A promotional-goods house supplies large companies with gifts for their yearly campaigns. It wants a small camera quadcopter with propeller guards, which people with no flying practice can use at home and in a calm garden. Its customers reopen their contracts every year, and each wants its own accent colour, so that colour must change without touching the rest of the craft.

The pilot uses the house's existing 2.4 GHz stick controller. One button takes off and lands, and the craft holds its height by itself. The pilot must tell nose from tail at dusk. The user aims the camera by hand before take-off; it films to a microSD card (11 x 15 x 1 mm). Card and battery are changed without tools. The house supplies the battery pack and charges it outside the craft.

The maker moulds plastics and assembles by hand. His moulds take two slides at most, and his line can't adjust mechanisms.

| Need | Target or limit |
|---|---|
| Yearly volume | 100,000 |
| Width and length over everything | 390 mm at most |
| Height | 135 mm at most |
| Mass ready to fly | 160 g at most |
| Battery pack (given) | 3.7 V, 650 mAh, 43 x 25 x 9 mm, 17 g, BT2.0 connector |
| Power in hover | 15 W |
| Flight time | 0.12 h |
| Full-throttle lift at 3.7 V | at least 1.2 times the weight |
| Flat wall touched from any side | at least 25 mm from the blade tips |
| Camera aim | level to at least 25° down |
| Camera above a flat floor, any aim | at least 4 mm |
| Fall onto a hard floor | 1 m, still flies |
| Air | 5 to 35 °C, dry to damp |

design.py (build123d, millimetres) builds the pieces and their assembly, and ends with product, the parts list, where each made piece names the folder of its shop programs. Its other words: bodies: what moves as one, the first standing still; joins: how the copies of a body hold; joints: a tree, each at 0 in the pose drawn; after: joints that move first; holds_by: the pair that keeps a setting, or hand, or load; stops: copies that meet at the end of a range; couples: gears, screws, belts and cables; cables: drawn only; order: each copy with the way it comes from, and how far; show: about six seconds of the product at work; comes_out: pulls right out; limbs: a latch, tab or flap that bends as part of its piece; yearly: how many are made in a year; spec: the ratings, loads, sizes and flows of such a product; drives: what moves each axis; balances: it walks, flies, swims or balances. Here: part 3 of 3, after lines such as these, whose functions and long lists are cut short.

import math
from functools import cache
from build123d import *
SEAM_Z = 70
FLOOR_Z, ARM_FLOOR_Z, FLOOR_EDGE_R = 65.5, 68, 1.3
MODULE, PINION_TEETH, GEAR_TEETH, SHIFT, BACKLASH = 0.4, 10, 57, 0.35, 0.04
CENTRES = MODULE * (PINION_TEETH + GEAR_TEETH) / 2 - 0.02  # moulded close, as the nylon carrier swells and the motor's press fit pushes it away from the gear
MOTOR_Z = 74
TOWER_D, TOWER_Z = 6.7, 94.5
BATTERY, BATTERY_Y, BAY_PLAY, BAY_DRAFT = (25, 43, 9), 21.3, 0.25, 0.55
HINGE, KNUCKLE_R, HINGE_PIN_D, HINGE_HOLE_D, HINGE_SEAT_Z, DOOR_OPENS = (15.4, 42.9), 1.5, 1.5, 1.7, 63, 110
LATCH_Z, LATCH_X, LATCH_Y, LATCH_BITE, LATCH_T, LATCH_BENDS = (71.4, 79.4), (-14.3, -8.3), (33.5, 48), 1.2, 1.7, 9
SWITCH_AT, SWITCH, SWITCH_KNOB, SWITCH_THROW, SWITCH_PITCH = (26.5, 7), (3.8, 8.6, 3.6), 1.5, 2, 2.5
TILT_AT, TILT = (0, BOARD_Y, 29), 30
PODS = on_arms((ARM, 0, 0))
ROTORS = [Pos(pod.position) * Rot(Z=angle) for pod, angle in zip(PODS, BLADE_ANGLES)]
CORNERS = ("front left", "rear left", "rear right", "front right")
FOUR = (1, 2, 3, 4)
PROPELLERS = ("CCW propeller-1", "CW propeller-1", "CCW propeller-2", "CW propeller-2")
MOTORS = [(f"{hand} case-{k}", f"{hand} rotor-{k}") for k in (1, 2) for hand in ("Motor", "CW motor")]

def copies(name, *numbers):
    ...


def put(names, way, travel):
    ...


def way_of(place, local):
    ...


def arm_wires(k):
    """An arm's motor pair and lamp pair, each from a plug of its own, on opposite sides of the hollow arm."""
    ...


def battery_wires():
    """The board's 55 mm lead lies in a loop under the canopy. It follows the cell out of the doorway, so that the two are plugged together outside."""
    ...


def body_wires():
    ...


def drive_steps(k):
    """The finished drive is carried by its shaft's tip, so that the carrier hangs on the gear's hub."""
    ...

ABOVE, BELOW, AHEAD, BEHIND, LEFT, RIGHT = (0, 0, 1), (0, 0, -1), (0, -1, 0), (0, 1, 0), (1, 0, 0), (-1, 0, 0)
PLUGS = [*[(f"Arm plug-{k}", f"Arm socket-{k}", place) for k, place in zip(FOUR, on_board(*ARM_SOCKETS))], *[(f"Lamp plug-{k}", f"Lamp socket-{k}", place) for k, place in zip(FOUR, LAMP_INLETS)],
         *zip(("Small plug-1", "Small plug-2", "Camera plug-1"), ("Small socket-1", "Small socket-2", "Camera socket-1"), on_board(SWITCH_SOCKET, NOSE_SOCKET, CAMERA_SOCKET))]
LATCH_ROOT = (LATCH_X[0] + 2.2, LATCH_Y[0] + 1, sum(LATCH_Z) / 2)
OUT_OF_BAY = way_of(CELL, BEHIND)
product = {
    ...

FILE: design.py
    "joins": [
        *[[f"Bush-{k}", f"Carrier-{(k + 1) // 2}", "press"] for k in range(1, 9)],
        *[[*pair, "press"] for k, (case, rotor) in zip(FOUR, MOTORS) for pair in ((case, f"Carrier-{k}"), (f"Pinion-{k}", rotor), (f"Main gear-{k}", f"Rotor shaft-{k}"))],
        *[[f"Arm lamp-{k}", f"Light lens-{k}", "glue"] for k in FOUR],
        *[[name, "Canopy-1", "glue"] for name in ("Left eye-1", "Right eye-1", "Fin-1")],
        *[[socket, "Flight board-1", "solder"] for _, socket, _ in PLUGS],
        *[[socket, "Camera board-1", "solder"] for socket in ("Camera socket-2", "Ribbon socket-1")],
        ["Nose lamp-1", "Lower shell-1", "press"],
        ["Battery socket-1", "Flight board-1", "rests"],  # it lies there on its leads
        *[["Camera face-1", f"{side} camera half-1", "snap"] for side in ("Left", "Right")],
    ],
    "joints": [
        *[{"name": f"{corner} rotor", "type": "hinge", "on": "frame", "moves": f"{corner} rotor", "at": list((pod * Pos(Z=TOWER_Z)).position), "axis": ABOVE} for corner, pod in zip(CORNERS, PODS)],
        *[{"name": f"{corner} motor", "type": "hinge", "on": "frame", "moves": f"{corner} motor", "at": list((pod * Pos(-CENTRES, 0, MOTOR_Z)).position), "axis": ABOVE} for corner, pod in zip(CORNERS, PODS)],
        {"name": "camera tilt", "type": "hinge", "on": "frame", "moves": "camera", "at": TILT_AT, "axis": LEFT, "range": [0, TILT], "holds_by": ["Friction ring-1", "Camera bracket-1"]},
        {"name": "door", "type": "hinge", "on": "frame", "moves": "door", "at": [*HINGE, SEAM_Z], "axis": BELOW, "range": [0, DOOR_OPENS], "after": {"latch": LATCH_BENDS}, "holds_by": ["Battery door-1", "Upper shell-1"]},
        {"name": "battery", "type": "slide", "on": "frame", "moves": "battery", "at": [0, BATTERY_Y, FLOOR_Z], "axis": OUT_OF_BAY, "range": [0, 55], "comes_out": True, "after": {"latch": LATCH_BENDS, "door": DOOR_OPENS}},
        {"name": "switch", "type": "slide", "on": "frame", "moves": "knob", "at": [*SWITCH_AT, FLOOR_Z], "axis": BEHIND, "range": [0, SWITCH_THROW]},
    ],
    "limbs": [{"name": "latch", "of": "Battery door-1", "at": LATCH_ROOT, "axis": BELOW, "range": [0, LATCH_BENDS],
               "box": [[LATCH_X[0] - HINGE[0] - 2, LATCH_Y[0] - HINGE[1] + 2.5, LATCH_Z[0] - 0.4], [LATCH_X[0] - HINGE[0] + 3.2, LATCH_Y[1] - HINGE[1] + 1, LATCH_Z[1] + 0.4]]}],
    "stops": [{"joint": "camera tilt", "at": at, "between": ["Left camera half-1", "Camera bracket-1"]} for at in (0, TILT)],
    "couples": [{"follows": f"{corner} motor", "drive": f"{corner} rotor", "ratio": -GEAR_TEETH / PINION_TEETH, "between": [f"Pinion-{k}", f"Main gear-{k}"]} for k, corner in zip(FOUR, CORNERS)],
    "drives": [{"joint": f"{corner} rotor", "by": list(motor), "rated": 0.0045, "peak": 0.0064, "speed": 39600, "brake": False} for corner, motor in zip(CORNERS, MOTORS)],
    "balances": True,

    # VBAT, 3.7 V from the protected 13 A cell through the BT2.0 connector and the 1.5 mm pair on J1: 4 A in hover, 8 A at full throttle.
    # VON, 280 mA, behind the 0.5 A fuse F1 and the slide switch on J6: without it the gates fall and all drives stop.
    # +3V0, 40 mA, from VON by U5: controller U1, motion sensor U2, barometer U3, receiver U4 with its wire aerial.
    # Motors, 2 A each at full throttle: low-side 5 A MOSFETs Q1 to Q4 with freewheel diodes, on the 3 A plugs J2 to J5, by 0.9 mm pairs of AWG 26.
    #   A blocked motor would draw 5 A. U1 reads each one's 10 milliohm shunt in every pulse, holds it to 3 A rms and all four to 9 A, and stops them after 0.3 s at that limit.
    # Lamps, 10 mA each from VBAT: Q5, on J9 to J12 for the arms and J8 for the nose, by 0.6 mm pairs.
    # Camera, VON 240 mA and a trigger: J7, by three wires with a plug at each end; its board makes 3.3, 2.8 and 1.2 V, and the lens module's own ribbon ends in J3.
    "cables": [wire for k in range(4) for wire in arm_wires(k)] + battery_wires() + body_wires(),
    "order": [
        *[step for k in FOUR for step in drive_steps(k)],
        {"group": "board", "steps": [{"put": ["Flight board-1"]}, *[put(socket, ABOVE, 10) for _, socket, _ in PLUGS]]},
        {"group": "camera board", "steps": [  # the ribbon is pushed home and its lid shut while the board lies open
            {"put": ["Camera board-1"]}, put("Camera socket-2", LEFT, 5), put("Ribbon socket-1", RIGHT, 5), put(["Lens module-1", "Lens glass-1"], AHEAD, 4)]},
        {"group": "canopy", "steps": [{"put": ["Canopy-1"]}, {"put": ["Left eye-1", "Right eye-1"], "path": [[0, 6, 0], [0, 0, -12]]}, put("Fin-1", ABOVE, 16)]},
        {"group": "top", "steps": [{"put": ["Upper shell-1"]}, put("@canopy", ABOVE, 8), put(copies("Canopy screw", 1, 2), BELOW, 20)]},
        {"group": "camera", "steps": [
            {"put": ["Left camera half-1"]}, put("@camera board", RIGHT, 8), put("Right camera half-1", RIGHT, 8), put(copies("Camera screw", 1, 2), RIGHT, 18),
            put("Camera face-1", AHEAD, 14), put(copies("Face screw", 1, 2), BEHIND, 8), put("Friction ring-1", LEFT, 6), put("Friction ring-2", RIGHT, 6),
            put("Camera bracket-1", LEFT, 8), put("Camera bracket-2", RIGHT, 8)]},
        {"put": ["Lower shell-1"]},
        put(["Switch body-1", "Switch knob-1"], ABOVE, 14),
        put(copies("Light lens", *FOUR), ABOVE, 10),
        put(copies("Arm lamp", *FOUR), ABOVE, 8),
        put("Nose lamp-1", ABOVE, 8),
        put("Battery-1", OUT_OF_BAY, 55),
        put("Battery door-1", ABOVE, 16),
        put("@board", ABOVE, 10),
        put(copies("Board screw", *FOUR), ABOVE, 8),
        *[put(f"@drive {k}", ABOVE, 12) for k in FOUR],
        *[put(plug, way_of(place, LEFT), 5.5) for plug, _, place in PLUGS],
        put("Battery socket-1", ABOVE, 8),
        put("Battery plug-1", OUT_OF_BAY, 5.5),
        put("@top", ABOVE, 40),
        put(copies("Shell screw", *range(1, 13)), BELOW, 16),
        put("@camera", BELOW, 10),
        put(copies("Bracket screw", *FOUR), BELOW, 8),
        put("Camera plug-2", ABOVE, 4),
        put(copies("Leg", *FOUR), BELOW, 10),
        put(copies("Leg screw", *FOUR), BELOW, 24),
        put(copies("Guard", *FOUR), ABOVE, 28),
        put(copies("Guard screw", *FOUR), ABOVE, 8),
        put(list(PROPELLERS), ABOVE, 14),
        *[put(f"Hub screw-{k}", way_of(rotor, BEHIND), 7) for k, rotor in zip(FOUR, ROTORS)],
    ],
    "show": [
        {"move": {"switch": SWITCH_THROW}, "seconds": 0.4},
        {"light": True, "seconds": 0.4},
        *[{"move": {**{f"{corner} rotor": turns * 360 * (-1) ** k for k, corner in enumerate(CORNERS)}, "camera tilt": tilt}, "seconds": seconds, "steady": True}
          for turns, tilt, seconds in ((1, 0, 1.2), (5, TILT, 2.2), (9, 0, 2))],
    ],
    "spec": {"size": [348, 348, 119], "grams": 148, "volts": 3.7, "watts": 15, "run_hours": 0.12},
}
